**Background**

Small and mid-sized fabrication shops weld short runs of brackets, frames and tanks, and find too few welders. They need a floor-mounted, six-axis arc-welding robot arm with a hollow wrist. A torch cable outside the arm snags on fixtures, so it must run inside the forearm and wrist.

**Goals**

- Reach 1.49 m from the first axis to the wrist centre.
- Carry 6 kg, with load moments of 10 N m about J4 and J5 and 3 N m about J6.
- Pass a torch cable of up to 36 mm.
- Turn at least 145° either way at J1 and bend at least 95° either way at J5.
- Move at 140°/s or more at J1 to J3, and 250°/s or more at each wrist axis.
- Repeat within ±0.1 mm.
- Hold its pose when power fails, and know that pose afterwards without homing.
- Survive a runaway into the end of travel at J1, J2 and J3 without breaking a main part.

**Constraints**

- Floor: four M16 bolts on a 320 mm square; the feet must stand on a 420 mm square pedestal.
- Tool face: six M4 on an 85 mm circle, and a 45 H7 bore.
- Mass: 210 kg at most, lifted from one crane hook.
- Supply: the 220 V drives in a separate cabinet, through plugs at the rear of the base.
- Surroundings: spatter, fume and dust; IP54.
- A damaged motor lead must be replaceable without opening a joint.
- Volume: 300 a year. It is a mid-priced product, so cost matters, but accuracy comes first.
- The maker is a machine builder with a general machining shop. Tooling for any one part must pay back at this volume, and a few fitters assemble by hand.

---

**What a stretched arm asks of its motors**

I start with the links, because they set every torque. J2 stands 105 mm in front of J1 and 450 mm up. The upper arm is 600 mm, the J4 line lies 200 mm above J3, and the wrist centre is 760 mm along it. Stretched, that gives 105 + 600 + √(760² + 200²) = 1,491 mm. J3 is then 75° from square, inside its ±78°.

The worst holding load is at J2 with the arm level. I estimate the upper arm at 27 kg, the elbow at 27, forearm and wrist at 19.5, and the payload is 6. Their levers are about 0.25, 0.7, 1.25 and 1.55 m. The sum is 59 kg m, or 582 N m. At J3 the same masses give about 207 N m.

A parallel linkage could keep the J3 drive down at the shoulder. Motor and reducer weigh 12 kg, so moving them saves 12 × 9.81 × 0.6 = 71 N m, about 12% of the load, and costs a crank, a rod, their bearings and some of J3's travel. On these estimates J2 can hold the load without that, so I stay with a plain serial arm and no balancer.

Each rating below is the lower of what the reducer bears and what the motor delivers through it:

- J1: 2 kW motor, spur pair 26 to 82 and a 32.5:1 cycloidal reducer. The reducer limits it to 490 N m, at 170°/s.
- J2: 2 kW, 121:1 cycloidal. 6.4 × 121 × 0.8 gives 620 N m, which I rate at 615, at 160°/s.
- J3: 1.5 kW, 81:1 cycloidal. 4.8 × 81 × 0.8 gives about 310 N m, at 296°/s.
- J4: 400 W, belt 24 to 60 and a 50:1 strain-wave unit, 60 N m at 285°/s.
- J5: 200 W, belt 24 to 28 and 80:1, 22 N m at 295°/s.
- J6: 200 W, the same belt ratio, 50:1 and a 36 to 54 bevel pair, 22 N m at 400°/s.

J2 holds the stretched arm with only 5% in hand on its continuous rating. Its 1,850 N m peak leaves 1,268 N m for acceleration.

**A way through for 36 mm of cable**

A motor on the J4 axis would fill the very space that the torch cable needs. So the J4 motor lies beside the axis and drives a large-bore reducer by belt. Inside its 62 mm bore I nest a 56 mm way and a stainless tube of 42 outside and 40 inside. The cable gets the tube. The wrist motors' leads, 6 and 5 mm thick, get the 7 mm of room around it, shut off from spatter. The tube turns with the forearm, so those leads lie still on it. J4's twist is taken behind the belt guard, in a rolling loop.

At the wrist I compare a one-sided arm with a fork. One-sided, both drives share a cheek, and the J6 drive must pass through the J5 reducer, and the flat unit with an input shaft that I use has no bore. The fork gives each cheek one belt and one reducer. The right one bends the wrist. The left one turns the bevel pinion, whose wheel sits on a spindle bored 40. A crossed roller bearing of 60 × 90 × 13 carries the spindle. The price is that J5's motion also turns J6, and the controller has to compensate.

**Castings and the blows they take**

At 300 a year I expect a wooden pattern to pay back and a steel mould not to. The big links are therefore sand castings with 1° of draft and 3 mm of stock on the main machined faces. Base and turret are iron: their weight never loads J2 or J3. The base is grey iron. The turret, whose ribbed shoulder takes the J2 blows, is ductile.

Every casting beyond J2 is A356 aluminium. The upper arm casting weighs about 13 kg. In iron with the same walls it would be about 34, and the extra 21 kg at 0.3 m adds 62 N m. J2 would then need 644 N m and has 615.

Aluminium is soft under screw heads. Eighteen M8 at 22 kN hold the arm to the J2 reducer. A bare head bears on 69 mm², which is 318 MPa; a hardened 16 mm washer brings that to 160 MPa. Friction carries 18 × 22 kN × 0.15 × 65.5 mm = 3,900 N m, twice J2's peak. Six M10 at J3 carry 1,370 N m against a peak of 930.

The controller limits travel to ±165° at J1, 70° back and 100° forward at J2, and ±78° at J3. A few degrees later a dog meets a steel block through a buffer. The blocks stand in pockets, so that the casting takes the push and the screw only holds the block down. At the controller's speeds I estimate 62 kN at J2 and 66 kN at J3, but a runaway need not keep those speeds. At the motors' 4,500 rpm J2 turns at 223°/s and J3 at 333, which brings about 62 × 223 / 160 = 86 kN and 66 × 333 / 296 = 74 kN. A block 28 mm square, with its screw in the middle, would hold only 72 and 68. So each block runs on 5 mm behind its screw, away from the dog, and tips over an edge 19 mm from the screw. The screw's 93 kN then hold 93 × 19 / 18 = 98 kN at J2 and 93 × 19 / 19 = 93 kN at J3.

Friction under the block takes 14 kN of each blow, and the wall behind the pocket takes the rest in shear. At J2 that is 72 kN on 46 × 6 mm of ductile iron, 261 MPa against about 360. At J3 it is 60 kN on 46 × 9 mm of A356, 145 MPa against about 180. The J3 pocket can still be dented, so it is looked over after such a blow, and block and screw are renewed.

The dogs are cast on the upper arm, where A356-T6 yields at about 165 MPa. J2's, with its web, is about 38 mm thick and 55 wide, and is struck 18 mm above its foot: 86,000 × 18 / (55 × 38² / 6) = 117 MPa. J3's is 50 mm wide and struck 16 mm above its foot. At 27 mm thick it would bear 195 MPa, so it is 34 mm on average: 74,000 × 16 / (50 × 34² / 6) = 123 MPa. That costs J3 2° of travel each way, which the stretched arm doesn't need. All these estimates need a test. They also leave out that a runaway motor goes on pushing, with up to 1,850 / 0.14 = 13 kN at J2 and 930 / 0.104 = 9 kN at J3. J2's 99 kN then exceed its block's 98, so it needs a longer block or a stronger screw. The rotors' inertia, which loads the reducers too, and the J1 stop must still be worked out.

On the floor, the blow on a J2 block, 140 mm from the axis, puts about 86 × 0.14 / (2 × 0.32) = 19 kN on each of two M16 bolts.

**Twelve leads that have to twist**

Each motor has a power lead and an encoder lead. A motor on the J1 axis would block them, so it stands 108 mm behind. The bundle, 34 mm thick, drops through a fixed sleeve with 36 mm acetal mouths. Below, it lies in a slack loop: 0.5 m between clips for the 165° either way. That is 330° per metre at a bend of 48 mm, four diameters of the thickest leads, so I must still name leads rated for both.

Two corrugated conduits carry the remaining leads past J2 and J3. Their loops have radii of about 90 and 115 mm, under three diameters of the 42 mm conduit. Wider loops would stand further out from the arm, so I specify soft polyurethane conduit, a wear part whose life at those radii its maker must still state.

At the rear are two heavy-duty connectors. The nine 40 A poles of the power connector are exactly the phases of J1 to J3. Every motor has a spring-applied brake and a multi-turn absolute encoder. Two lithium cells keep the counts, and either alone is enough, so one can be changed at a time.

**Building it, and getting back in**

The J1 reducer goes into the turret, and the base is bolted on from below. J2 and the upper arm follow. The elbow is built up on the bench with J3 and J4, then joined to the arm; forearm, guide tube and wrist come next. The arm's harness is made up with its conduits, let down through the upper arm and clamped from outside. The J1 motor goes in late, because the harness needs its space.

Pilots centre the main joints, and a dowel in a radial slot sets only the angle. Belts are tightened by sliding the motor plates. The wrist's two lie under the forearm's side covers, and J4's lies behind the elbow's rear cover and a belt guard. To change a lead, the connector lid, a split entry frame and the covers and clips on its way come off, and the old lead draws in the new one. One clip is reached only from under the base, so for any lead that runs through J1 the robot must first be lifted off its pedestal. Nobody may reach under it on the hook, so an open service stand belongs to the robot's kit. It is anchored against tipping and takes the four floor bolts. The wrist motors' leads are sleeved to the guide tube, which comes out forwards with them, once both wrist motors are off. The brakes go with the motors, so the torch comes off first and a 4 mm steel pin from the kit goes into J5's zero hole, under the left cover, or the wrist can drop on a hand. Even J5's rated 22 N m puts only 22 / 0.0535 = 411 N on that pin.

**Against the brief**

- Reach: met, 1,491 mm.
- Payload: not shown. 582 of 615 N m at J2 leaves 5%, on guessed masses; the link masses must be weighed, and if they are higher J2 needs a stronger motor.
- Load moments: met, with 60, 22 and 22 N m rated against 10, 10 and 3.
- Torch cable: met in the bores, 40 mm against 36, but missed in the open fork until I can name a cable for it. There it needs about 190 mm of slack at the end of J5's travel and bends at 85 to 110 mm. With a stiff cable the user must limit J5. That can cost the 95° asked for, so I must name a torch cable that bears flexing at 85 mm. If there is none of 36 mm, will the buyer take a thinner one?
- Travel: met at J1, with 165°. Missed at J5 until that cable is named: the joint turns 110°, but a stiff cable may not allow it 95°.
- Speed: met for one axis at a time, at 160°/s or more for J1 to J3 and 285°/s or more at the wrist. When J5 and J6 add up, the controller slows them to keep the J6 motor under 6,000 rpm. At 250°/s each it would need 6,076, so together they reach only 247°/s; will the buyer take that?
- Repeatability: to be tested. The J1 gears have 0.2 mm of play at 82 mm radius. Divided by 32.5, that is 0.11 mm in all at full reach, or ±0.06, before anything else adds.
- Power failure: brakes and encoders are fitted. One cell keeps the counts for 2.4 Ah / 0.3 mA = 8,000 h. J2's brake needs 582 / 121 = 4.8 N m, which still has to be specified; holding is to be tested.
- Runaway: missed on paper at J2, with 98 kN against 99; not shown at J3, with 93 against 83 before the rotor's inertia, nor at J1, which has no sum yet; to be tested at all three joints.
- Floor and pedestal: met, 370 × 360 mm over the feet, bolts on 320.
- Tool face: met, but the 45 mm bore begins 10 mm behind the face. I have yet to ask whether the buyer's torch mount reaches it.
- Mass and lifting: met on paper, with 188 kg by my tally of the links against 210; the first arm will be weighed. An M16 thread on top of the elbow takes one eye bolt, rated 700 kg.
- Supply: met, with 220 V motors and plugs at the rear.
- IP54: to be tested. Whether the conduits and the leads in the open fork need a cover against spatter must be settled too.
- Lead change: to be tried on the first arm, above all with the leads on the guide tube.
- Cost: not costed; it and the patterns' payback need quotes before release.

The model that follows has no torch cable, and it leaves out the kit. The service stand, which still has to be drawn, the test of the stops and all else that keeps people from harm hold up the release, and so does the torch cable, because J5's travel hangs on it.

design.py (build123d, millimetres) builds the pieces and their assembly, and ends with product, the parts list, where each made piece names the folder of its shop programs. Its other words: bodies: what moves as one, the first standing still; joins: how the copies of a body hold; joints: a tree, each at 0 in the pose drawn; couples: gears, screws, belts and cables; cables: drawn only; order: each copy with the way it comes from, and how far; show: about six seconds of the product at work; stands: false if it is held, hung or bolted down; mounted: what a wall, door or bench holds; yearly: how many are made in a year; spec: the ratings, loads, sizes and flows of such a product; drives: what moves each axis; tools: tool points with their payload; unit: two parts of one bought reducer or screw. Part 1 of 6:

FILE: design.py
"""Six-axis arc-welding arm: 1.49 m reach, 6 kg payload, hollow wrist."""
import math
from functools import cache
from typing import NamedTuple

from build123d import *


# ---------------------------------------------------------------- axes and pose
SHOULDER_OUT, SHOULDER_UP = 105, 450  # J2 from J1 and from the floor
ARM_LENGTH = 600  # J2 to J3
ELBOW_OFFSET = 200  # J3 to the J4 line
FOREARM_LENGTH = 760  # J3 to J5, along the J4 line
FLANGE_OUT = 110  # J5 to the tool face
ARM_LEAN, FOREARM_RISE, WRIST_DOWN = 24.5, 3.5, 67.5
J1_SWING, J2_BACK, J2_FORWARD, J3_SWING, J4_SWING, J5_SWING, J6_SWING = 165, 70, 100, 78, 150, 110, 360

# ---------------------------------------------------------------- shop sizes
DRAFT = 1  # on sand castings, from the parting
STOCK = 3  # on cast faces and bores that are machined
PRINT = 25  # how far a core stands out of its casting
SPOT = 2  # depth of a spot face
LEAD = 0.5  # lead-in chamfer, and the break on open milled edges
SLIP, WIDE_SLIP = 0.04, 0.15  # come off a pilot's diameter; the second where an O-ring seals on it
TIGHT, PUSH = 0.04, 0.01  # come off a bearing's seat: N7, or K6 where the outer ring goes in blind and by hand
JOURNAL = 0.01  # goes onto a shaft under a bearing: k5
PITCH = {3: 0.5, 4: 0.7, 5: 0.8, 6: 1, 8: 1.25, 10: 1.5, 12: 1.75, 16: 2}
CLEARANCE = {3: 3.4, 4: 4.5, 5: 5.5, 6: 6.6, 8: 9, 10: 11, 12: 13.5}
CAP_HEAD = {3: (5.5, 2.5), 4: (7, 3), 5: (8.5, 4), 6: (10, 5), 8: (13, 6), 10: (16, 8), 12: (18, 10)}  # ISO 4762: head, key
BUTTON_HEAD = {4: (7.6, 2.2, 2.5), 5: (9.5, 2.75, 3)}  # ISO 7380: head, height, key
WASHER = {8: (8.4, 16, 1.6), 10: (10.5, 20, 2)}  # ISO 7089, 300 HV: bore, outside, thickness
SLOT_WASHER = (4.3, 10, 2)  # hardened, and thick enough to bridge a motor plate's slot: 6 kN on 39 mm2 is 155 MPa
DOWEL_D, DOWEL_LENGTH = 6, 16
DOWEL_SLOT = (8, DOWEL_D + SLIP, DOWEL_LENGTH / 2 + 0.5)  # for a dowel beside a pilot: length, width and depth
GAUGE = 4  # the blade or pin that drops into an axis' zero marks when they are in line
POCKET_PLAY = 0.1  # of a stop in its pocket
PLUG_D, PLUG_PITCH, PLUG_LENGTH = 10, 1, 8  # DIN 906 grease plug
CORD = 2  # O-rings
CLINCH = (7.9, 2, 5.4, 0.9)  # M4 self-clinching nut: body and height, shank and depth

# ---------------------------------------------------------------- base
FOOT_X, FOOT_Y, FOOT_SIZE, FOOT_HEIGHT, FOOT_CORNER = 185, 180, 76, 25, 12
FEET_X, FEET_Y = FOOT_X - FOOT_SIZE / 2, FOOT_Y - FOOT_SIZE / 2  # their middles
SOLE_SIZE, SOLE_LIFT, SOLE_HEIGHT = 336, 4, 13  # only the feet stand on the floor
FLOOR_BOLTS, FLOOR_HOLE, FLOOR_SPOT = 320, 18, 36  # square of four M16, their holes and spot faces
FLOOR_DOWEL, FLOOR_DOWEL_D = (122, 163), 10  # two, across a diagonal
FOOT_BLEND, SOLE_BLEND = 20, 10
BASE_COVER_D, BASE_COVER_PCD, WALL_BOSS_D = 326, 306, 18  # the cover shuts the drum from below and carries the harness' loop
LOOP_CLIP_AT = (0, 97, 30)  # holds that loop to a rib under the deck
DRUM_R, DRUM_HEIGHT, DRUM_WALL = 167, 158, 8
LUG_X, LUG_Y, LUG_WIDTH, LUG_HEIGHT, LUG_HOLE_Z = 75, 171, 20, 62, 46
BASE_DECK = (80, 93)  # underside and top
NECK_BACK, NECK_HALF, NECK_TOP, NECK_ROOF = -205, 95, 139, 112
DRAIN_Z, DRAIN_RIB = 88, (20, 22)  # the J1 grease leaves through a rib to the drum's left side
PILLAR_X, PILLAR_Y = -124, 122
HARNESS_WAY, ENTRY_X, ENTRY_Z, NECK_ROOM = (112, 36, 4), -168, 61, (158, 30)  # cut-out of size 24B into the drum; the room behind it: width and sill
ENTRY_FRAME, ENTRY_THICK, ENTRY_GROOVE, ENTRY_LIP = (147, 58, 6), 17, (105, 42), 3  # the groove holds the rubber block between two lips
ENTRY_SQUEEZE, LEAD_GRIP = 3, 0.5  # the frame's screws close the block by the first; a rubber's holes are smaller than their leads by the second
ENTRY_GASKET, ENTRY_FOOT = 3, (9, 2)  # the foam takes up the cast face; the frame's feet let it be squeezed by a third
BOX_BACK, BOX_FRONT, BOX_HALF, BOX_BOTTOM, BOX_SHEET = -287, -100, 138, 26, 2
BOX_TRIM = (8, 1)  # on the hood's rear edge: depth and wall
PANEL_X, PANEL_TAB, PANEL_FLOOR = -249, 20, 111  # the connectors stand back under the hood
LID_Z, LID_SIZE, LID_THICK, LID_WINDOW, LID_EAR = 82.5, (262, 103, 4), 4, (232, 85, 10), 8  # it carries the connectors, and opens the box
SOCKET_Y, SOCKET_Z, SOCKET_CUTOUT = (-60, 60), 66, (86, 36)  # heavy-duty connectors, size 16B: power on the right, encoders on the left
SOCKET_LEVER = (44, 10, 2)  # reach, width and thickness; it opens upward, and leaves 29 under the roof for the fingers
SOCKET_FLANGE, SOCKET_GASKET, SOCKET_INSERT = (113, 43, 4), (1.5, 1.2), 16  # the gasket free and squeezed; the insert's depth
HATCH_X, HATCH_Z, HATCH_SIZE, HATCH_WINDOW = -193, 88, (112, 94), (96, 70)  # battery hatch, in the hood's left side above the floor bolt
HATCH_GASKET, HATCH_SPACER = 3, (4.3, 7, 2)  # the spacers let the foam be squeezed by a third
CELL_D, CELL_LENGTH, CELL_X = 14.5, 50.5, -17  # IEC AA size
CELL_CLAMP, CELL_LIFT, CELL_PAD, CELL_STRIP, STANDOFF_D = (56, 24), 18, (28, 24, 5), (28, 6), 4.2
BOARD_X, BOARD_SIZE, BOARD_THICK, BOARD_HOLE_Y, BOARD_LIFT = 30, (30, 60), 1.6, 25, 6
CELL_PLUG, OUT_PLUG_Y = (6, 13), -14  # on the battery board
SLEEVE_D, SLEEVE_BORE, SLEEVE_FLANGE, SLEEVE_ENDS = 45, 38, 70, (75, 243)
BUSH_D, BUSH_BORE, BUSH_LENGTH, BUSH_COLLAR = 40, 36, 12, (52, 8)  # bell mouths at both ends of the sleeve
J1_STOP_X, J1_STOP_SIZE, J1_STOP_SUNK, CORBEL = -196, (46, 34, 24), 5, (60, 72)  # it stands in a pocket in the iron, through the hood
J1_BUFFER, J1_BUFFER_STRETCH = (7, 10, 15), 0.4  # a rubber collar on it: thickness at the ends, at the sides, and height

# ---------------------------------------------------------------- turret
RIM_R, RIM_BOTTOM, RIM_TOP = 172, 160, 178
DECK_R, DECK_TOP = 163, 236
TAIL_BACK, TAIL_HALF = -190, 170
J1_MOTOR_SEAT = 260
GEAR_MODULE, PINION_TEETH, CENTRE_TEETH, BACKLASH = 2, 26, 82, 0.1
J1_MOTOR_X = -GEAR_MODULE * (PINION_TEETH + CENTRE_TEETH) / 2
GEAR_SEAT, GEAR_FACE = 196, (200, 214)
GEAR_ROOM_R, GEAR_ROOM_TOP, PINION_FLOOR = 88, 226, 184
GEAR_BEARING_SEAT, GEAR_BOSS_R, GEAR_BOSS_FACE = 215, 58, 216  # the centre gear's upper bearing
BARREL_R, BARREL_NEAR, BARREL_FAR, J2_MOTOR_SEAT, J2_MOTOR_LAND = 116, -30, 50, 23, 180
J2_FREE_ARCS = [(-26, 148), (191, 204)]  # the parts of the reducer seat's edge that lie clear of cradle and boss
PEDESTAL_NEAR, PEDESTAL_BACK, PEDESTAL_FRONT = -45, 3, [(149, 205), (210, 415)]
FRONT_RIB, FRONT_RIB_FOOT = [(127, 205), (141, 205), (177, 322), (163, 322)], 92
DUCT_FRONT, DUCT_NEAR, DUCT_TOP = 112, -118, 314
GUSSET_Y, GUSSET_THICK = 77, 9  # beside the J1 motor
PAD_GROOVE = (243, 249, 3)  # round the J1 motor's pad: from, to, depth
CRADLE_LIP, DUCT_CORNER, DUCT_SCREW = (130, -60), 8, (12, 305)  # the lip under the J2 reducer: radius and face
CONDUIT_D, CONDUIT_GRIP, CONDUIT_ROOT = 42, 41, 39  # corrugated: clamps squeeze it to the second, and their ribs lie in its grooves
FITTING_THREAD, FITTING_PITCH, FITTING_FLANGE, FITTING_LENGTH, FITTING_BORE = 50, 1.5, (56, 2.5), 20, 37  # its body lies inside the wall
CONDUIT_HOLE, LOCK_NUT = FITTING_THREAD + 0.5, (55, 5)  # the nut: across flats, thickness
BEND_R, BEND_D, BEND_TURN = 44, 47, 175  # the turn into the elbow's cover is a rigid bend, a little thicker than its conduit; the way that it points
TURRET_CONDUIT, TAIL_WALL = (-74, 200), 8
BUNDLE_D, CLIP_Z, CLIP_BAND, CLIP_THICK, CLIP_REACH = 34, 264, 15, 3, 51  # the clip that holds the harness over the sleeve
DOG_FLAT, DOG_Z, DOG_FLANGE, DOG_NOSE, DOG_DOWEL = 168, 171, (60, 22, 8), (24, 37, 35), (10, 24)  # flange and nose: width, height, depth
STOP_SIZE, STOP_TAIL, STOP_HEIGHT, STOP_SUNK, STOP_BOSS = 28, 5, 37, 8, (46, 47)  # the tail runs on behind the screw, away from the dog
J2_STOPS, J2_STOP_SEAT = [(186, 336, 0), (-19.5, 481, -17)], -48  # x, z, slant
REAR_BOSS_AT, REAR_BOSS = (-9, 470), (46, 62, 12)  # of the rear J2 stop, with its thick wall behind the blow

# ---------------------------------------------------------------- upper arm (x forward, z from J2 to J3)
ARM_INNER, ARM_WIDEST, ARM_CROWN, ARM_WALL = -100, -125, -220, 9
# Each outline: y, then the rear edge and the front edge at the shoulder, half way and at the elbow.
ARM_OUTLINES = [(ARM_INNER, (-84, -108, -60), (83, 27, 61)), (ARM_WIDEST, (-98, -123, -74), (97, 41, 75)), (ARM_CROWN, (-58, -105, -57), (66, 12, 55))]
SHOULDER_HUB_R, SHOULDER_RIM_R, SHOULDER_HUB_FLOOR, SHOULDER_RECESS = 100, 99, -126, (47, -88)
ELBOW_HUB_R, ELBOW_RIM_R, ELBOW_HUB_FLOOR, ELBOW_RECESS = 77, 71, -134, (27, -116)
HUB_RIM, HUB_WALL, HUB_PILOT = -160, 9, 3
SHOULDER_FREE_ARC = (-50, 277)  # the part of the shoulder hub's edge that lies clear of the dog
SHOULDER_MOUTH = [(-70, ARM_CROWN, 72), (35, ARM_CROWN, 99), (54, HUB_RIM, 85)]
ELBOW_MOUTH = [(-72, ARM_CROWN, 546), (31, ARM_CROWN, 518), (66, HUB_RIM, 572)]
CLAMP_PLATES = [(-36, 116, 14), (-27, 511, -14)]  # x, z, slant
CLAMP_PLATE, CLAMP_BLOCK, SADDLE_THICK = (86, 26, 4), (64, 20), 1.5
LOWER_SEAT, UPPER_SEAT = (23, -ARM_WALL - 28), (0, -ARM_WALL - 26)  # each conduit's middle, along its clamp plate and under it
J2_DOG_FACES, J2_DOG_TOP, J2_DOG_END = [(20, 127, 180), (63, 103, 14)], 142, -58  # rear and front: x, z, and the way it looks, square to its block
J2_BUFFER, J2_BUFFER_Y = (25, 15, 6, 10), -70  # diameter, height, stud and its length; one on each of those faces
J3_DOG, J3_DOG_SPLAY, J3_DOG_ROOT, J3_DOG_END = (84, 134), 10.5, -115, -64  # from and to a radius; its faces are splayed to meet the blocks square
J3_DOG_PAD, J3_DOG_PAD_SPREAD = 9, (30, 14)  # ties that dog to the hub inside the arm: height, and how far its foot and its top reach round the dog
J3_BUFFER, J3_BUFFER_AT = (25, 10, 6, 8), (16.7, -77, 104)  # one on each face: x, y and radius

# ---------------------------------------------------------------- elbow housing (x along the forearm, origin on J3)
J3_BARREL_R, WEB_NEAR, J3_SEAT = 96, -55, -61
J3_FREE_ARCS = [(22, 158), (183, 357)]  # the parts of the reducer seat's edge that lie clear of the stops' bosses
WEB_SLOPE, WEB_SLOT = 43, (-37, -14)
ELBOW_RIB = [(66, 66), (139, 119), (134, 129), (59, 75)]
SHELF_BACK, SHELF_TOP, SHELF_FAR = -80, 100, 45  # carries a wire feeder
BOX_NEAR, BOX_FAR, ELBOW_WALL, COVER_SHEET = -155, 50, 8, 3
ELBOW_BOX = [(101, 259), (248, 259), (247, 104), (195, 52), (155, 58), (134, 122), (103, 188)]
ELBOW_CONDUIT, SPARE_SCREW = (173, 134), (184, 172)
COLLAR_R, COLLAR_CROWN, COLLAR_BACK, COLLAR_STEP, COLLAR_FRONT = 88, 74, 100, 190, 303
COLLAR_FLAT = 85  # on the far side, where the J4 motor slides to slacken its belt
CASE_FAR, CASE_HALF, CASE_FRONT, CASE_FLOOR, CASE_WALL = 190, 62, 168, 157, 9  # J4 belt case
J4_SEAT, J4_BEARING_SEAT = 178, 281
COLLAR_BORE, COLLAR_WEB, COLLAR_WEB_BORE = 94, (274, 284), 60  # a cast web across it takes the fixture's screws, and is then bored away
J3_STOPS, J3_STOP_SEAT, J3_BOSS_UP = [(105, 21), (-105, 21)], -54, 5.5  # each boss has its thick wall behind the blow
LIFT_EYE, LIFT_AT = (16, 27, 35), (17, -14)  # for an eye bolt DIN 580 M16 in the shelf: thread, shank, collar
ELBOW_GROMMET, CASE_GROMMET, LEAD_HOLE = (180, 98), (116, 125), {3: 40, 4: 25}  # the holes pass the motors' plugs
LEAD_WAYS = {3: (6, -7), 4: (4.5, -5)}  # in a grommet, for the power lead and the encoder lead
JUNCTION_AT, JUNCTION_SEAT, JUNCTION_SIZE, JUNCTION_EAR = (175, 210), -100, (40, 44, 18), (9, 4)  # where the wrist's leads plug in
J4_SHAFT_D, J4_SHAFT_BORE, J4_SHAFT_END = 80, 56, 308
LINER_D, LINER_COLLAR, LINER_ENDS = 60, 68, (116, 208)
GUIDE_D, GUIDE_BORE, GUIDE_ENDS, GUIDE_FLANGE = 42, 40, (88, 345), (76, 14)  # the torch cable's tube through J4
LEAD_SLEEVE, LEAD_SLEEVE_WALL = (150, 316), 0.4  # shrunk over that tube and the wrist's leads
J4_LOOP_R, J4_LOOP_TIE, J4_LOOP_TURN = 73, 228, 285  # the leads' rolling loop behind the guard: its outside, and the angles of its tie and its turn
TIE_R, TIE_STRAP = 61, (2.5, 1)  # the tie goes through the guard and round its rim

# ---------------------------------------------------------------- forearm (x along J4, origin above J3)
ROOT_R, ROOT_BACK, ROOT_WALL, ROOT_BORE = 69, 305, 321, 117
TUBE_FLANGE_D, TUBE_FLANGE_THICK, TUBE_FLANGE_PLAY = 90, 6, 0.3  # it pilots in the root's spot face
BULKHEAD_THICK, BULKHEAD_SPACER, BULKHEAD_RING = 6, (4.3, 7, 5), (62, 2)  # the spacers let the ring squeeze the rubber by a sixth
BULKHEAD_WAYS = {(5, 0): 180, (6, 1): 135, (6, 0): 90, (5, 1): 0}  # the angle of each lead's notch
LEAD_CLIP_AT, LEAD_CLIP, LEAD_CLIP_STEM, LEAD_CLIP_WAYS = (490, 22), (10, 10, 19), 6.5, (14, 6)  # holds the J6 leads to the right cheek
J5_ZERO_R = 53.5
TOOLING_D, TOOLING_HOLES = 6.6, {-1: [(490, 55), (690, 10)], 1: [(400, 55), (690, 10)]}  # x, z in each cheek: they take the fixture's screws, and are plugged
HORN = [(345, 67), (440, 68), (560, 70), (740, 74)]  # x, radius of the skirt
ARCH = [(343, -58), (420, -39), (520, -27), (620, -25), (735, -38)]
ARCH_SLOT = [(341, 18), (347, 27), (380, 40), (420, 48), (520, 57), (740, 58)]  # x, half width of the opening under the arch
BAND_BOTTOM, BAND_TOP = [(338, 8), (502, 7)], [(505, 106), (364, 107), (338, 83)]
TIP_R, TIP_NECKS = 60, (225, 118)
FORK_HALF, FORK_ROOT, CHEEK_FLOOR, CHEEK_SEAT, CHEEK_RIM, CHEEK_WALL = 59, 545, 65, 68, 98, 6
COVER_HEIGHT, COVER_LIP, COVER_WALL = 14, 6, 4
COVER_SCREWS = [(345, 15), (368, 100), (603, 76), (789, 45), (762, -53.5), (583, -5)]
WRIST_MOTOR_UP = 56
WRIST_PLATE, WRIST_WINDOW, PLATE_THICK = (-63, 50, 72), (-47, 35, 65), 5  # back, front, height
WRIST_PLATE_CORNER = 20  # keeps the plate 3 from the cheek's wall when its belt is fully tightened
J4_PLATE, J4_PLATE_THICK, PLATE_SLIDE = (92, 102), 8, 4
GUARD_R, GUARD_HALF, GUARD_THICK, GUARD_SPACER = 58, 45, 2, (7, 30, 8)  # spacer: across flats, length, stud

# ---------------------------------------------------------------- wrist (origin on J5, -z toward the tool)
WRIST_R, WRIST_HALF, WRIST_TOP, WRIST_ROOM_R = 55, 57, 46, 43
WRIST_FLANK = [(56, -43), (48, -38), (48, -16), (41, 28), (30, 50)]  # x, z of the flats above the J6 drum
WRIST_INLET, WRIST_OUTLET = (-40, -32), (-22, 12)  # grease goes in at the wheel's teeth (angle, z), and out high on the rear flat (y, z)
J6_BEARING_SEAT, CAP_FACE, CAP_SPIGOT = -58, -88, 2
CAP_GAP, WHEEL_GAP = 0.5, 0.5  # left open, so that the screws clamp the rings of the J6 bearing
SHIM = (60.4, 68, 0.5)  # under the wheel
PINION_SHIM = (16, 39.6, 0.5)  # under the pinion; each shim is chosen from 0.2 to 0.8 thick, to bring its gear's cone to the apex
SPINDLE_BORE, SPINDLE_TUBE, SPINDLE_HEAD, SPINDLE_SHOULDER, SPINDLE_FACE = 40, 45, 70, -44.5, -95
FLANGE_D, FLANGE_THICK, FLANGE_RECESS, FLANGE_BORE, FLANGE_PCD = 96, 20, (74, 10), 45, 85  # tool face: bore 45 H7, six M4
BEVEL_MODULE, BEVEL_PINION, BEVEL_WHEEL, BEVEL_FACE, BEVEL_BACKLASH = 1.5, 36, 54, 10, 0.03  # the backlash is the pair's
PINION_BEARING_SEAT, SNAP_RING, SNAP_GROOVE = 47, (48.8, 53.4, 1.5), 1.6  # snap ring SW 50: bore, outside, thickness
PINION_FLOAT, PINION_HUB = 1, 58  # the bearing's outer ring slides in an H7 seat, this far off its floor

# ---------------------------------------------------------------- belts: HTD 5M, 9 wide
BELT_PITCH, BELT_WIDTH, BELT_BACK, BELT_LAND, BELT_LINE = 5, 9, 1.17, 0.57, 24.5  # line: its middle above the motor's face
MOTOR_TEETH, WRIST_TEETH, J4_TEETH = 24, 28, 60
J4_BELT, J5_BELT, J6_BELT = 95, 166, 140
GROOVE_WIDTH, GROOVE_DEPTH = 3.2, 2.2
PULLEY_BACK_Z, PULLEY_TEETH_Z, PULLEY_FLANGE_D, PULLEY_FLANGE_THICK = 17.5, (19, 30.2), 48, 3


# ---------------------------------------------------------------- bought units, in the usual sizes of their frames
class Servo(NamedTuple):
    size: float  # square flange
    flange: float
    pilot: float
    pilot_height: float
    pcd: float
    bolt: int
    shaft: float
    shaft_length: float
    key: float
    end_thread: int
    body: float
    cap: float
    cap_length: float
    plug: float  # the sockets' thread
    plug_out: float


class Cycloid(NamedTuple):
    flange_d: float
    flange: float
    pcd: float
    pilot_d: float
    pilot: float
    body_d: float
    body: float
    carrier_d: float
    face: float  # output face above the seat
    back: float
    bore: float


class Wave(NamedTuple):
    flange_d: float
    flange: float
    pcd: float
    body_d: float
    front: float
    back: float
    output_d: float
    face: float  # output face below the seat
    generator_d: float
    bore: float


class Ring(NamedTuple):
    bore: float
    outer: float
    width: float


MAIN_SERVO = Servo(130, 12, 110, 5, 145, 8, 22, 55, 6, 6, 134, 80, 58, 23, 16)
J3_SERVO = Servo(130, 12, 110, 5, 145, 8, 19, 55, 6, 6, 100, 80, 58, 23, 16)
J4_SERVO = Servo(80, 8, 70, 3, 90, 6, 14, 30, 5, 5, 124, 72, 34, 15, 12)
WRIST_SERVO = Servo(60, 7, 50, 3, 70, 5, 14, 30, 5, 5, 80, 56, 25, 15, 9)
SOCKET_PITCH, SOCKET_THREAD = 1, 6  # the motors' sockets: pitch, and the length that a plug's nut takes
KEY_HEIGHT = {5: 2.3, 6: 2.8}  # DIN 6885: depth of the hub's keyway
J1_UNIT = Cycloid(222, 18, 208, 182, 12, 188, 54, 166, 64, 14, 76.2)
J2_UNIT = Cycloid(222, 18, 204, 190, 20, 188, 32, 164, 40, 26, 38)
J3_UNIT = Cycloid(159, 20, 148, 136, 16, 134, 33, 118, 39, 24, 32)
J4_UNIT = Wave(150, 12, 138, 124, 18, 28, 108, 26, 80, 62)
WRIST_UNIT = Wave(79, 8, 71, 63, 9, 16, 40, 13, 18, 0)
J1_RATIO, J2_RATIO, J3_RATIO, J4_RATIO, J5_RATIO, J6_RATIO = 32.5, 121, 81, 50, 80, 50
GEAR_BEARING, J4_BEARING, PINION_BEARING, J6_BEARING = Ring(80, 100, 10), Ring(J4_SHAFT_D, 100, 10), Ring(50, 62, 6), Ring(60, 90, 13)
J1_SEAL, J4_SEAL, J6_SEAL, TUBE_SEAL = Ring(SLEEVE_D, 62, 8), Ring(J4_SHAFT_D, 100, 10), Ring(SPINDLE_HEAD, 85, 8), Ring(SPINDLE_TUBE, 55, 7)
GUIDE_SEAL = Ring(GUIDE_D, 55, 7)


# ---------------------------------------------------------------- planes, named by the way they face
def above(z, x=0, y=0):
    return Plane((x, y, z), x_dir=(1, 0, 0), z_dir=(0, 0, 1))


def below(z, x=0, y=0):
    return Plane((x, y, z), x_dir=(1, 0, 0), z_dir=(0, 0, -1))


def near(y, x=0, z=0):
    return Plane((x, y, z), x_dir=(1, 0, 0), z_dir=(0, -1, 0))


def far(y, x=0, z=0):
    return Plane((x, y, z), x_dir=(1, 0, 0), z_dir=(0, 1, 0))


def ahead(x, y=0, z=0):
    return Plane((x, y, z), x_dir=(0, 1, 0), z_dir=(1, 0, 0))


def behind(x, y=0, z=0):
    return Plane((x, y, z), x_dir=(0, 1, 0), z_dir=(-1, 0, 0))


def turned(plane, angle):
    return Plane(plane.location * Rot(Z=angle))


def polar(r, angle):
    return r * math.cos(math.radians(angle)), r * math.sin(math.radians(angle))


def circle_of(pcd, count, first=0):
    return [polar(pcd / 2, first + 360 * k / count) for k in range(count)]


def corners(x, y):
    return [(x, y), (-x, y), (-x, -y), (x, -y)]


# ---------------------------------------------------------------- machined features
class Holes(NamedTuple):
    """Holes that enter at a plane. kind: drill (through), spot (flat bottom), ream or tap."""
    plane: Plane
    spots: list
    d: float
    depth: float
    kind: str = "drill"
    pitch: float = 0
    drilled: float = 0  # depth of a tapped hole's core
    countersink: bool = False

    def countersunk(self):
        return self._replace(countersink=True)

    def rims(self):
        return [broken(Plane(self.plane.location * Pos(*spot)), self.d, mouth=True) for spot in self.spots if self.countersink]

    def moved(self, place):
        return self._replace(plane=Plane(place * self.plane.location))

    def from_behind(self):
        """The same through holes, entered at their other end."""
        far_end = self.plane.offset(-self.depth)
        return self._replace(plane=Plane(far_end.origin, far_end.x_dir, -far_end.z_dir), spots=[(x, -y) for x, y in self.spots])


class Bore(NamedTuple):
    """A round seat that enters at a plane; cored: the diameter that is open before it is cut."""
    plane: Plane
    d: float
    depth: float
    cored: float = 0
    fit: bool = True


class Land(NamedTuple):
    """A flat that is milled down to a plane: round, or with a length and a width."""
    plane: Plane
    length: float
    width: float = 0
    cored: float = 0
    stock: float = STOCK
    radius: float = 10.5


class Notch(NamedTuple):
    """A zero mark: a slot for the gauge, along the x of a plane that lies just clear of the metal."""
    plane: Plane
    start: float
    end: float
    depth: float


class Rim(NamedTuple):
    """An open edge of a milled face, which is broken. Seen from the cutter it has the metal on its left; a mouth has it on its right."""
    plane: Plane
    edge: Wire
    mouth: bool = False


class DowelSlot(NamedTuple):
    """It runs along the x of its plane, toward the axis: the pilot centres the joint, and the dowel only sets its angle."""
    plane: Plane
    depth: float
    chamfered: bool

    def moved(self, place):
        return self._replace(plane=Plane(place * self.plane.location))

    def sketch(self):
        with BuildSketch(self.plane) as slot:
            SlotOverall(*DOWEL_SLOT[:2])
        return slot.sketch

    def rims(self):
        return [Rim(self.plane, self.sketch().wire(), True)] if self.chamfered else []


class Bolts(NamedTuple):
    """A set of screws: their heads bear on the plane, and they pass through grip before their thread begins."""
    plane: Plane
    spots: list
    m: int
    length: float
    grip: float

    def moved(self, place):
        return self._replace(plane=Plane(place * self.plane.location))

    def clear(self, sunk=0):
        return Holes(self.plane.offset(sunk), self.spots, CLEARANCE[self.m], self.grip + sunk)

    def sunk(self, depth):
        return Holes(self.plane.offset(depth), self.spots, CAP_HEAD[self.m][0] + 1, depth, "spot")

    def tapped(self, through=0):
        depth = math.ceil(self.length - self.grip + 2 * PITCH[self.m])
        return tapped(self.plane.offset(-self.grip), self.spots, self.m, through or depth, through)

    def places(self):
        return [self.plane.location * Pos(x, y) for x, y in self.spots]


def tapped(plane, spots, m, depth, through=0):
    return Holes(plane, spots, m, depth, "tap", PITCH[m], through or depth + math.ceil(2 * PITCH[m]))


def clinch_holes(bolts):
    """The holes for the nuts, in the sheet under the one that the screws pass."""
    return Holes(bolts.plane.offset(-bolts.grip), bolts.spots, CLINCH[2], BOX_SHEET, "ream")


def dowel_hole(plane, spot):
    return Holes(plane, [spot], DOWEL_D, DOWEL_LENGTH / 2 + 0.5, "ream", 0, DOWEL_LENGTH / 2 + 2)


def dowel_slot(plane, spot, depth=DOWEL_SLOT[2], chamfered=True):
    return DowelSlot(Plane(plane.location * Pos(*spot) * Rot(Z=math.degrees(math.atan2(spot[1], spot[0])))), depth, chamfered)


def broken(plane, length, width=0, radius=0, mouth=False):
    """The edge of a face: round, or with a length and a width."""
    with BuildSketch(plane) as face:
        RectangleRounded(length, width, radius) if width else Circle(length / 2)
    return Rim(plane, face.sketch.wire(), mouth)


def broken_arc(plane, r, start, end, mouth=False):
    """A part of a round face's edge, between two angles."""
    with BuildLine(plane) as edge:
        CenterArc((0, 0), r, start, end - start)
    return Rim(plane, edge.wire(), mouth)


def zero_mark(face, angle, start, end, depth=GAUGE):
    return Notch(turned(face.offset(1), angle), start, end, depth + 1)


def pocket(place, length, width, depth):
    """Takes the foot of a stop, so that the casting bears the blow and the screw only holds it down."""
    return Land(Plane(place), length + POCKET_PLAY, width + POCKET_PLAY, stock=depth, radius=3 + POCKET_PLAY / 2)


def grease_port(plane, depth):
    return Holes(plane, [(0, 0)], PLUG_D, min(PLUG_LENGTH + 2, depth), "tap", PLUG_PITCH, depth)


def machine(*features):
    """Cuts lands, bores, notches, slots and holes from the part that is being built, and breaks its rims."""
    for f in features:
        if isinstance(f, Land):
            with BuildSketch(f.plane) as land:
                RectangleRounded(f.length, f.width, f.radius) if f.width else Circle(f.length / 2)
            extrude(land.sketch, amount=f.stock + 1, dir=f.plane.z_dir, mode=Mode.SUBTRACT)
        elif isinstance(f, Bore):
            r = f.d / 2
            mouth = [(r, -LEAD), (r + LEAD, 0)] if f.fit else [(r, 0)]
            turn([(0, 0), (0, -f.depth), (r, -f.depth), *mouth], f.plane, Mode.SUBTRACT)
        elif isinstance(f, Notch):
            with BuildSketch(f.plane) as mark:
                with Locations(((f.start + f.end) / 2, 0)):
                    SlotCenterToCenter(f.end - f.start, GAUGE)
            extrude(mark.sketch, amount=f.depth, dir=-f.plane.z_dir, mode=Mode.SUBTRACT)
        elif isinstance(f, DowelSlot):
            extrude(f.sketch(), amount=f.depth, dir=-f.plane.z_dir, mode=Mode.SUBTRACT)
            machine(*f.rims())
        elif isinstance(f, Rim):
            outward = (f.edge % 0).cross(f.plane.z_dir) * (-1 if f.mouth else 1)
            across = Plane(f.edge @ 0, x_dir=outward, z_dir=outward.cross(f.plane.z_dir))
            sweep(outline([(-2 * LEAD, LEAD), (LEAD, -2 * LEAD), (LEAD, LEAD)], across), f.edge, transition=Transition.RIGHT, mode=Mode.SUBTRACT)
        else:
            steps = [(f.d, f.depth)]
            if f.drilled > f.depth:
                steps.append((round(f.d - (f.pitch or 0.2), 1), f.drilled))
            for d, depth in steps:
                with BuildSketch(f.plane) as holes:
                    with Locations(*f.spots):
                        Circle(d / 2)
                extrude(holes.sketch, amount=depth, dir=-f.plane.z_dir, mode=Mode.SUBTRACT)
            for rim in f.rims():
                turn([(0, LEAD), (f.d / 2 + 2 * LEAD, LEAD), (0, -f.d / 2 - LEAD)], rim.plane, Mode.SUBTRACT)


def threads(*sets):
    """The tapped holes of a bought piece, as the product lists them."""
    return [{"male": False, "d": h.d, "pitch": h.pitch, "from": list(h.plane.from_local_coords((x, y, 0))), "to": list(h.plane.from_local_coords((x, y, -h.depth)))} for h in sets for x, y in h.spots]


# ---------------------------------------------------------------- sketch and solid features
def outline(points, plane=Plane.XY):
    """A polygon; a third number rounds that corner."""
    with BuildSketch(plane) as shape:
        with BuildLine():
            Polyline(*[p[:2] for p in points], close=True)
        make_face()
        for p in points:
            if len(p) > 2 and p[2]:
                fillet(shape.vertices().sort_by_distance((p[0], p[1], 0))[0], p[2])
    return shape.sketch


def slab(plane, length, width, radius):
    with BuildSketch(plane) as shape:
        RectangleRounded(length, width, radius)
    return shape.sketch


def turn(profile, plane=Plane.XY, mode=Mode.ADD):
    """Revolves (radius, height) points about the plane's normal."""
    section = Plane(plane.origin, x_dir=plane.x_dir, z_dir=-plane.y_dir)
    revolve(outline(profile, section), axis=Axis(plane.origin, plane.z_dir), mode=mode)


def rod(plane, d, length, mode=Mode.ADD):
    with BuildSketch(plane) as end:
        Circle(d / 2)
    extrude(end.sketch, amount=length, dir=plane.z_dir, mode=mode)


def draw(sketch, way, length):
    """Extrudes from the parting, with draft."""
    for face in sketch.faces():
        extrude(face if face.normal_at().dot(Vector(way)) > 0 else -face, amount=length, taper=DRAFT)


def draw_across(sketch, y_near, y_far):
    """Extrudes to both sides of the parting at y = 0, with draft."""
    draw(sketch, (0, -1, 0), -y_near)
    if y_far:
        draw(sketch, (0, 1, 0), y_far)


def drafted(length):
    return length * math.tan(math.radians(DRAFT))


def drawn_face(side, x, parting, y, z):
    """A cast face that looks along +x or -x (side), with its draft from the parting toward +y."""
    return Plane((x - side * drafted(y - parting), y, z), x_dir=(-side * drafted(1), 1, 0), z_dir=(side, drafted(1), 0))


def keyway(servo, z0, z1):
    with BuildSketch(above(z0)) as way:
        Rectangle(servo.shaft / 2 + KEY_HEIGHT[servo.key], servo.key, align=(Align.MIN, Align.CENTER))
    extrude(way.sketch, amount=z1 - z0, mode=Mode.SUBTRACT)


# ---------------------------------------------------------------- belts
def pitch_r(teeth):
    return teeth * BELT_PITCH / (2 * math.pi)


class Belt(NamedTuple):
    """An endless belt from a motor pulley at the origin to a driven pulley on +x."""
    teeth: int
    driven: int

    def centres(self):
        r1, r2, c = pitch_r(MOTOR_TEETH), pitch_r(self.driven), self.teeth * BELT_PITCH / 3
        for _ in range(20):
            a = math.asin((r1 - r2) / c)
            c = (self.teeth * BELT_PITCH - r1 * (math.pi + 2 * a) - r2 * (math.pi - 2 * a)) / (2 * math.cos(a))
        return c

    def point(self, s, h=0):
        """s along the pitch line, clockwise from the top of the motor pulley, and h outside it."""
        r1, r2, c = pitch_r(MOTOR_TEETH), pitch_r(self.driven), self.centres()
        a = math.asin((r1 - r2) / c)
        run, wrap = c * math.cos(a), r2 * (math.pi - 2 * a)
        if s < run:
            return (r1 + h) * math.sin(a) + s * math.cos(a), (r1 + h) * math.cos(a) - s * math.sin(a)
        if s < run + wrap:
            t = math.pi / 2 - a - (s - run) / r2
            return c + (r2 + h) * math.cos(t), (r2 + h) * math.sin(t)
        s -= run + wrap
        if s < run:
            return c + (r2 + h) * math.sin(a) - s * math.cos(a), -(r2 + h) * math.cos(a) - s * math.sin(a)
        t = a - math.pi / 2 - (s - run) / r1
        return (r1 + h) * math.cos(t), (r1 + h) * math.sin(t)

    def pulleys(self):
        """Both pulleys, each turned so that a groove takes a tooth."""
        c = self.centres()
        x1, y1 = self.point((self.teeth - 0.5) * BELT_PITCH)
        x2, y2 = self.point((math.ceil(c / BELT_PITCH) + 2.5) * BELT_PITCH)
        return Rot(Z=math.degrees(math.atan2(y1, x1))), Pos(c, 0) * Rot(Z=math.degrees(math.atan2(y2, x2 - c)))


J4_DRIVE, J5_DRIVE, J6_DRIVE = Belt(J4_BELT, J4_TEETH), Belt(J5_BELT, WRIST_TEETH), Belt(J6_BELT, WRIST_TEETH)
J4_MOTOR_Y = J4_DRIVE.centres()
J5_MOTOR_X, J6_MOTOR_X = (FOREARM_LENGTH - math.sqrt(b.centres() ** 2 - WRIST_MOTOR_UP ** 2) for b in (J5_DRIVE, J6_DRIVE))

# ---------------------------------------------------------------- where the links stand
ARM = Pos(SHOULDER_OUT, 0, SHOULDER_UP) * Rot(Y=-ARM_LEAN)
ELBOW = ARM * Pos(0, 0, ARM_LENGTH) * Rot(Y=ARM_LEAN - FOREARM_RISE)
FOREARM = ELBOW * Pos(0, 0, ELBOW_OFFSET)
WRIST = FOREARM * Pos(FOREARM_LENGTH, 0, 0) * Rot(Y=WRIST_DOWN - 90)

# ---------------------------------------------------------------- where the units sit, each in the link that carries it
J1_CASE = below(RIM_BOTTOM).location
J1_MOTOR = below(J1_MOTOR_SEAT, J1_MOTOR_X).location * Rot(Z=-90)  # its sockets face the open left side
J1_ROTOR = J1_MOTOR * Rot(Z=90 + 180 / PINION_TEETH)
J2_CASE = near(BARREL_NEAR, SHOULDER_OUT, SHOULDER_UP).location
J2_MOTOR = near(J2_MOTOR_SEAT, SHOULDER_OUT, SHOULDER_UP).location * Rot(Z=180)
J2_CARRIER = near(BARREL_NEAR).location
J3_CARRIER = near(J3_SEAT, 0, ARM_LENGTH).location
J3_CASE = near(J3_SEAT).location
J3_MOTOR = near(0).location
J4_CASE = behind(J4_SEAT, 0, ELBOW_OFFSET).location
J4_BELT_AT = behind(CASE_FLOOR, J4_MOTOR_Y, ELBOW_OFFSET).location * Rot(Z=180)
J4_MOTOR = J4_BELT_AT * Rot(Z=90)
J4_OUTPUT = behind(J4_SEAT).location
J5_CASE, J6_CASE = near(-CHEEK_SEAT, FOREARM_LENGTH).location, far(CHEEK_SEAT, FOREARM_LENGTH).location
J5_PLATE = near(-CHEEK_SEAT, J5_MOTOR_X, WRIST_MOTOR_UP).location
J6_PLATE = far(CHEEK_SEAT, J6_MOTOR_X, WRIST_MOTOR_UP).location * Rot(Z=180)
J5_MOTOR, J6_MOTOR = J5_PLATE * Rot(Z=180), J6_PLATE * Rot(Z=180)
J5_BELT_AT = J5_PLATE * Rot(Z=-math.degrees(math.asin(WRIST_MOTOR_UP / J5_DRIVE.centres())))
J6_BELT_AT = J6_MOTOR * Rot(Z=math.degrees(math.asin(WRIST_MOTOR_UP / J6_DRIVE.centres())))
J5_OUTPUT = near(-CHEEK_SEAT).location
J6_PINION = Plane((0, 0, 0), x_dir=(0, 0, -1), z_dir=(0, 1, 0)).location * Rot(Z=180 / BEVEL_PINION)
J6_WHEEL = Plane((0, 0, 0), x_dir=(0, 1, 0), z_dir=(0, 0, -1)).location
HOOD_TOP = NECK_TOP + BOX_SHEET
HATCH_SEAT = turned(near(BOX_HALF, HATCH_X, HATCH_Z), 180)  # z points into the box
HATCH = HATCH_SEAT.offset(-HATCH_SPACER[2]).location
LID_SEAT = behind(PANEL_X - BOX_SHEET, 0, LID_Z)
LID = LID_SEAT.offset(HATCH_SPACER[2])
SOCKETS = [behind(LID.origin.X - LID_THICK, y, SOCKET_Z).location for y in SOCKET_Y]
ENTRY = behind(ENTRY_X, 0, ENTRY_Z).location
ENTRY_HALVES = [ENTRY * Pos(0, 0, ENTRY_FOOT[1]) * Rot(Z=a) for a in (0, 180)]
LOOP_CLIP = Pos(*LOOP_CLIP_AT) * Rot(Z=90) * Rot(X=180)
J1_STOP = Pos(J1_STOP_X, 0, NECK_TOP - J1_STOP_SUNK)
J1_DOG = ahead(DOG_FLAT, 0, DOG_Z).location
HARNESS_CLIP = drawn_face(-1, PEDESTAL_BACK, 0, 0, CLIP_Z).location
J2_BUFFERS = [Plane(Pos(x, 0, z) * Rot(Y=-angle) * drawn_face(1, 0, ARM_WIDEST, J2_BUFFER_Y, 0).location) for x, z, angle in J2_DOG_FACES]
J3_BUFFERS = [Plane(Pos(side * J3_BUFFER_AT[0], 0, ARM_LENGTH - J3_BUFFER_AT[2]) * Rot(Y=-angle) * drawn_face(1, 0, J3_DOG_ROOT, J3_BUFFER_AT[1], 0).location) for side, angle in ((1, J3_DOG_SPLAY), (-1, 180 - J3_DOG_SPLAY))]
JUNCTION = near(JUNCTION_SEAT, *JUNCTION_AT).location
LEAD_CLIP_SEAT = far(-FORK_HALF, *LEAD_CLIP_AT)
TURRET_FITTING = near(-TAIL_HALF, *TURRET_CONDUIT).location
ELBOW_FITTING = near(BOX_NEAR - COVER_SHEET, *ELBOW_CONDUIT).location * Rot(Z=BEND_TURN)
ELBOW_NUT = near(BOX_NEAR, *ELBOW_CONDUIT).location * Rot(Z=-9)  # its flats face the box's wall
J2_STOP_AT = [near(J2_STOP_SEAT, x, z).location * Rot(Z=slant) for x, z, slant in J2_STOPS]
J3_STOP_AT = [near(J3_STOP_SEAT, x, z).location * Rot(Z=180) for x, z in J3_STOPS]  # struck from below
STOP_MIDDLE = Pos(0, -STOP_TAIL / 2)  # of a block, from its screw
CLAMP_AT = [near(ARM_CROWN, x, z).location * Rot(Z=slant) for x, z, slant in CLAMP_PLATES]


# ---------------------------------------------------------------- screwed joints, each in the frame of the unit or piece that it fastens
# Screws are grade 12.9 (button heads 10.9) and are set with medium threadlocker; covers and the wrist's faces get a bead of liquid gasket.
# The carrier screws of J2 and J3 stand on hardened washers, at 22 and 38 kN: 160 and 175 MPa on the A356-T6, and 3900 and 1370 N m by friction (0.15).
def motor_bolts(servo, length):
    return Bolts(below(-servo.flange), circle_of(servo.pcd, 4, 45), servo.bolt, length, servo.flange)


def end_bolt(servo, z, length):
    """The screw that draws a pinion or pulley onto a shaft."""
    return Bolts(above(z), [(0, 0)], servo.end_thread, length, z - servo.shaft_length)


J1_CASE_BOLTS = Bolts(above(J1_UNIT.flange), circle_of(J1_UNIT.pcd, 8, 22.5), 8, 35, J1_UNIT.flange)
J2_CASE_BOLTS = Bolts(above(J2_UNIT.flange), circle_of(J2_UNIT.pcd, 16, 11.25), 8, 35, J2_UNIT.flange)
J3_CASE_BOLTS = Bolts(above(J3_UNIT.flange), circle_of(J3_UNIT.pcd, 16, 11.25), 6, 35, J3_UNIT.flange)
J1_WEB = RIM_BOTTOM - J1_UNIT.face - BASE_DECK[0]
J2_WEB = BARREL_NEAR - J2_UNIT.face - SHOULDER_HUB_FLOOR
J3_WEB = J3_SEAT - J3_UNIT.face - ELBOW_HUB_FLOOR
J1_CARRIER_BOLTS = Bolts(above(J1_UNIT.face + J1_WEB), circle_of(130, 8, 22.5), 10, 35, J1_WEB)
J2_CLUSTERS = [polar(r, middle + k * step) for middle in (105, 225, 345) for r, step in ((57, 17), (74, 13)) for k in (-1, 0, 1)]
J2_CARRIER_BOLTS = Bolts(above(J2_UNIT.face + J2_WEB), J2_CLUSTERS, 8, 70, J2_WEB)
J3_CARRIER_BOLTS = Bolts(above(J3_UNIT.face + J3_WEB), [polar(40, middle + k * 40) for middle in (-20, 160) for k in (-1, 0, 1)], 10, 50, J3_WEB)
J1_DOWEL, J2_DOWEL, J3_DOWEL, J4_DOWEL = polar(65, 0), polar(65, 45), polar(40, 70), polar(34, 90)
MAIN_MOTOR_BOLTS, J4_MOTOR_BOLTS, WRIST_MOTOR_BOLTS = motor_bolts(MAIN_SERVO, 25), motor_bolts(J4_SERVO, 16), motor_bolts(WRIST_SERVO, 12)
PINION_ENDS, PINION_WASHER = (MAIN_SERVO.pilot_height + 1, J1_MOTOR_SEAT - GEAR_FACE[0] + 2), Ring(6.6, 30, 5)
PINION_BOLT = end_bolt(MAIN_SERVO, PINION_ENDS[1] + PINION_WASHER.width, 25)
J2_INPUT_BOLT, J3_INPUT_BOLT = end_bolt(MAIN_SERVO, 77, 35), end_bolt(J3_SERVO, 82, 40)
PULLEY_BOLT = end_bolt(J4_SERVO, PULLEY_TEETH_Z[1] + PULLEY_FLANGE_THICK, 12)
GEAR_BOLTS = Bolts(above(GEAR_SEAT + 12), circle_of(64, 6), 5, 20, 12)
# A runaway at the motors' 4500 rpm brings 223 J to a J3 block and 447 J to a J2 block: through buffer and links (0.15 MN m/rad) 74 and 86 kN, before drive and brake take any.
# It is struck 19 and 18 above the middle of its pocket and tips over an edge 19 from its screw (93 kN; the thread in the elbow 99 kN), which holds 93 and 98 kN. Both are renewed after such a blow.
STOP_BOLT = Bolts(above(STOP_HEIGHT - 12), [(0, 0)], 12, 50, STOP_HEIGHT - 12)
DOG_BOLTS = Bolts(above(DOG_FLANGE[2]), [(-21, 0), (21, 0)], 10, 25, DOG_FLANGE[2])
J1_STOP_BOLTS = Bolts(above(J1_STOP_SIZE[2] - 12), [(-11, 0), (11, 0)], 12, 30, J1_STOP_SIZE[2] - 12)
CLIP_BOLT = Bolts(above(CLIP_THICK), [(CLIP_REACH, 0)], 5, 10, CLIP_THICK)
HOOD_BOLTS = Bolts(above(HOOD_TOP), [(PILLAR_X, -PILLAR_Y), (PILLAR_X, PILLAR_Y), (-180, -70), (-180, 70)], 5, 10, BOX_SHEET)
PANEL_BOLTS = Bolts(above(HOOD_TOP), [(PANEL_X + 10, y) for y in (-118, 0, 118)], 4, 8, BOX_SHEET)
SOCKET_BOLTS = Bolts(above(4), corners(51.5, 16), 4, 8, 4)

LID_BOLTS = Bolts(LID.offset(LID_THICK), [(x, y) for x in (-125, 0, 125) for y in (-45, 45)], 4, 12, LID_THICK + HATCH_SPACER[2])
ENTRY_BOLTS = Bolts(above(ENTRY_FOOT[1] + ENTRY_THICK), corners(65, 16), 5, 30, ENTRY_FOOT[1] + ENTRY_THICK)
ENTRY_CLAMP_BOLT = Bolts(far(ENTRY_FRAME[1] / 2 - 9, 0, ENTRY_THICK / 2), [(57.5, 0)], 4, 30, ENTRY_FRAME[1] / 2 - 9)
BASE_COVER_BOLTS = Bolts(below(SOLE_LIFT), circle_of(BASE_COVER_PCD, 6), 5, 10, BOX_SHEET)
HATCH_BOLTS = Bolts(below(-BOX_SHEET), corners(50, 41), 4, 10, BOX_SHEET + HATCH_SPACER[2])
SLEEVE_BOLTS = Bolts(below(SLEEVE_ENDS[0]), circle_of(60, 4, 45), 4, 12, BASE_DECK[0] - SLEEVE_ENDS[0])
LUG_PALM, LUG_TUBE, LUG_LENGTH = (8.5, 1.7), 4.8, 15.75  # ring terminal, 4 mm2
EARTH_BOLT = Bolts(below(BASE_DECK[0] - LUG_PALM[1], -48), [(0, 0)], 5, 10, LUG_PALM[1])
CELL_BOLTS = Bolts(above(CELL_LIFT + BOX_SHEET), [(CELL_X - 23, 0), (CELL_X + 23, 0)], 3, 6, BOX_SHEET)
BOARD_BOLTS = Bolts(above(BOARD_LIFT + BOARD_THICK), [(BOARD_X, -BOARD_HOLE_Y), (BOARD_X, BOARD_HOLE_Y)], 3, 6, BOARD_THICK)
PLATE_BOLTS = Bolts(above(CLAMP_PLATE[2]), [(-35, 0), (35, 0)], 5, 12, CLAMP_PLATE[2])
BLOCK_BOLTS = Bolts(above(CLAMP_PLATE[2]), [(-23, 0), (23, 0)], 5, 20, CLAMP_PLATE[2] + ARM_WALL)
SADDLE_BOLTS = Bolts(above(SADDLE_THICK), [(-27, 0), (27, 0)], 4, 10, SADDLE_THICK)
SIDE_COVER_BOLTS = Bolts(near(BOX_NEAR - COVER_SHEET), [(237, 158), (236, 109), (237, 248), (112, 248), (113, 190), (163, 68), (192, 63)], 4, 10, COVER_SHEET)
SPARE_BOLT = Bolts(near(BOX_NEAR - COVER_SHEET), [SPARE_SCREW], 4, 8, 0)  # for a clip of the user's
JUNCTION_BOLTS = Bolts(above(JUNCTION_EAR[1]), [(0, k * (JUNCTION_SIZE[1] + JUNCTION_EAR[0]) / 2) for k in (-1, 1)], 4, 12, JUNCTION_EAR[1])
GUIDE_BOLTS = Bolts(ahead(COLLAR_BACK, 0, ELBOW_OFFSET), circle_of(66, 4, 45), 4, 10, COVER_SHEET)
REAR_COVER_BOLTS = Bolts(behind(COLLAR_BACK - COVER_SHEET, 0, ELBOW_OFFSET), [polar(COLLAR_R - CASE_WALL / 2, a) for a in (90, 150, 210, 270)] + [(y + 130, z) for y, z in corners(38, CASE_HALF - CASE_WALL / 2)], 4, 10, COVER_SHEET)
J4_CASE_BOLTS = Bolts(above(J4_UNIT.flange), circle_of(J4_UNIT.pcd, 12, 15), 5, 20, J4_UNIT.flange)
J4_SHAFT_BOLTS = Bolts(below(-J4_UNIT.face - 8), circle_of(96, 8, 22.5), 5, 16, 8)
J4_PULLEY_SEAT = J4_UNIT.back + 9
J4_PULLEY_BOLTS = Bolts(above(J4_PULLEY_SEAT + 9), circle_of(71, 6), 4, 16, 9)
J4_PLATE_BOLTS = Bolts(above(J4_PLATE_THICK + SLOT_WASHER[2]), corners(24, 46), 4, 20, J4_PLATE_THICK + SLOT_WASHER[2])
GUARD_SEAT = J4_PLATE_THICK + GUARD_SPACER[1]
GUARD_BOLTS = Bolts(above(GUARD_SEAT + GUARD_THICK), corners(40, 40), 4, 8, GUARD_THICK)
ROOT_BOLTS = Bolts(ahead(ROOT_WALL), circle_of(68, 8, 22.5), 6, 25, ROOT_WALL - J4_SHAFT_END)
BULKHEAD_X = ROOT_WALL + TUBE_FLANGE_THICK
BULKHEAD_FRONT = BULKHEAD_X + BULKHEAD_SPACER[2] + BULKHEAD_RING[1]
BULKHEAD_BOLTS = Bolts(above(BULKHEAD_FRONT), circle_of(74, 4, 45), 4, 20, BULKHEAD_FRONT - ROOT_WALL)
WRIST_PLATE_BOLTS = Bolts(above(PLATE_THICK + SLOT_WASHER[2]), [(-55, -16), (-55, 16), (42, 0)], 4, 16, PLATE_THICK + SLOT_WASHER[2])
WRIST_CASE_BOLTS = Bolts(above(WRIST_UNIT.flange), circle_of(WRIST_UNIT.pcd, 6), 4, 16, WRIST_UNIT.flange)
WRIST_OUTPUT_BOLTS = Bolts(below(-WRIST_UNIT.face - 10), circle_of(27, 6), 5, 16, 10)
COVER_BOLTS = [Bolts(near(-CHEEK_RIM - COVER_LIP), COVER_SCREWS, 4, 16, COVER_LIP), Bolts(far(CHEEK_RIM + COVER_LIP), [(x, -z) for x, z in COVER_SCREWS], 4, 16, COVER_LIP)]
CAP_SEAT = J6_BEARING_SEAT - J6_BEARING.width
WRIST_END = CAP_SEAT - CAP_SPIGOT
CAP_BOLTS = Bolts(below(CAP_FACE + 5), circle_of(100, 8, 22.5), 4, 20, WRIST_END - CAP_FACE - 5)
WHEEL_BOLTS = Bolts(above(SPINDLE_SHOULDER + 18 + WHEEL_GAP), circle_of(53, 8, 22.5), 4, 25, 18 + WHEEL_GAP)
FLANGE_WEB = FLANGE_RECESS[1] - FLANGE_OUT
FLANGE_BOLTS = Bolts(below(FLANGE_WEB), circle_of(57, 6, 30), 4, 12, SPINDLE_FACE - FLANGE_WEB)
FLANGE_DOWEL = polar(28.5, 0)

# Grease ports, in and out at each main reducer
J1_PORT, J2_PORT, J3_PORT = (0, -70), (-12, -60), (-14, -38)  # each over an opening in the carrier's face
J1_RING, ARM_RING, PORT_RING = 54, 44, 12  # O-rings round the carriers' bores and those openings; the screws stay dry outside them
DRAIN_Y = math.ceil(DRUM_R - drafted(DRAIN_Z - SOLE_LIFT))
BASE_PORT = grease_port(far(DRAIN_Y, 0, DRAIN_Z), DRAIN_Y + J1_PORT[1] + PLUG_D + 2)
TURRET_PORTS = [grease_port(above(DECK_TOP - 2, 40, 68), 10), grease_port(above(DECK_TOP + 2, -25, -60), 14), grease_port(above(SHOULDER_UP + BARREL_R, SHOULDER_OUT, -8), 27)]
ARM_PORTS = [grease_port(near(SHOULDER_HUB_FLOOR - SPOT, *J2_PORT), J2_WEB + SPOT), grease_port(near(ELBOW_HUB_FLOOR - SPOT, J3_PORT[0], ARM_LENGTH + J3_PORT[1]), J3_WEB + SPOT)]
ELBOW_PORT = grease_port(below(-J3_BARREL_R, 0, -30), 33)
FLANK_FOOT, FLANK_HEAD = (Vector(-x, WRIST_OUTLET[0], z) for x, z in WRIST_FLANK[2:4])
FLANK_RISE = (FLANK_HEAD - FLANK_FOOT) / (FLANK_HEAD - FLANK_FOOT).Z
WRIST_PORTS = [grease_port(ahead(WRIST_R, 0, WRIST_INLET[1]), WRIST_R - WRIST_ROOM_R + 1).moved(Rot(Z=WRIST_INLET[0])),
               grease_port(Plane(FLANK_FOOT + FLANK_RISE * (WRIST_OUTLET[1] - FLANK_FOOT.Z), z_dir=FLANK_RISE.cross(Vector(0, 1, 0))), 19)]


# ================================================================ castings
# Each has its form (the outside as cast), its cores, and what is then machined.
def finished(form, cores, features):
    add(form)
    add(cores, mode=Mode.SUBTRACT)
    machine(*features)
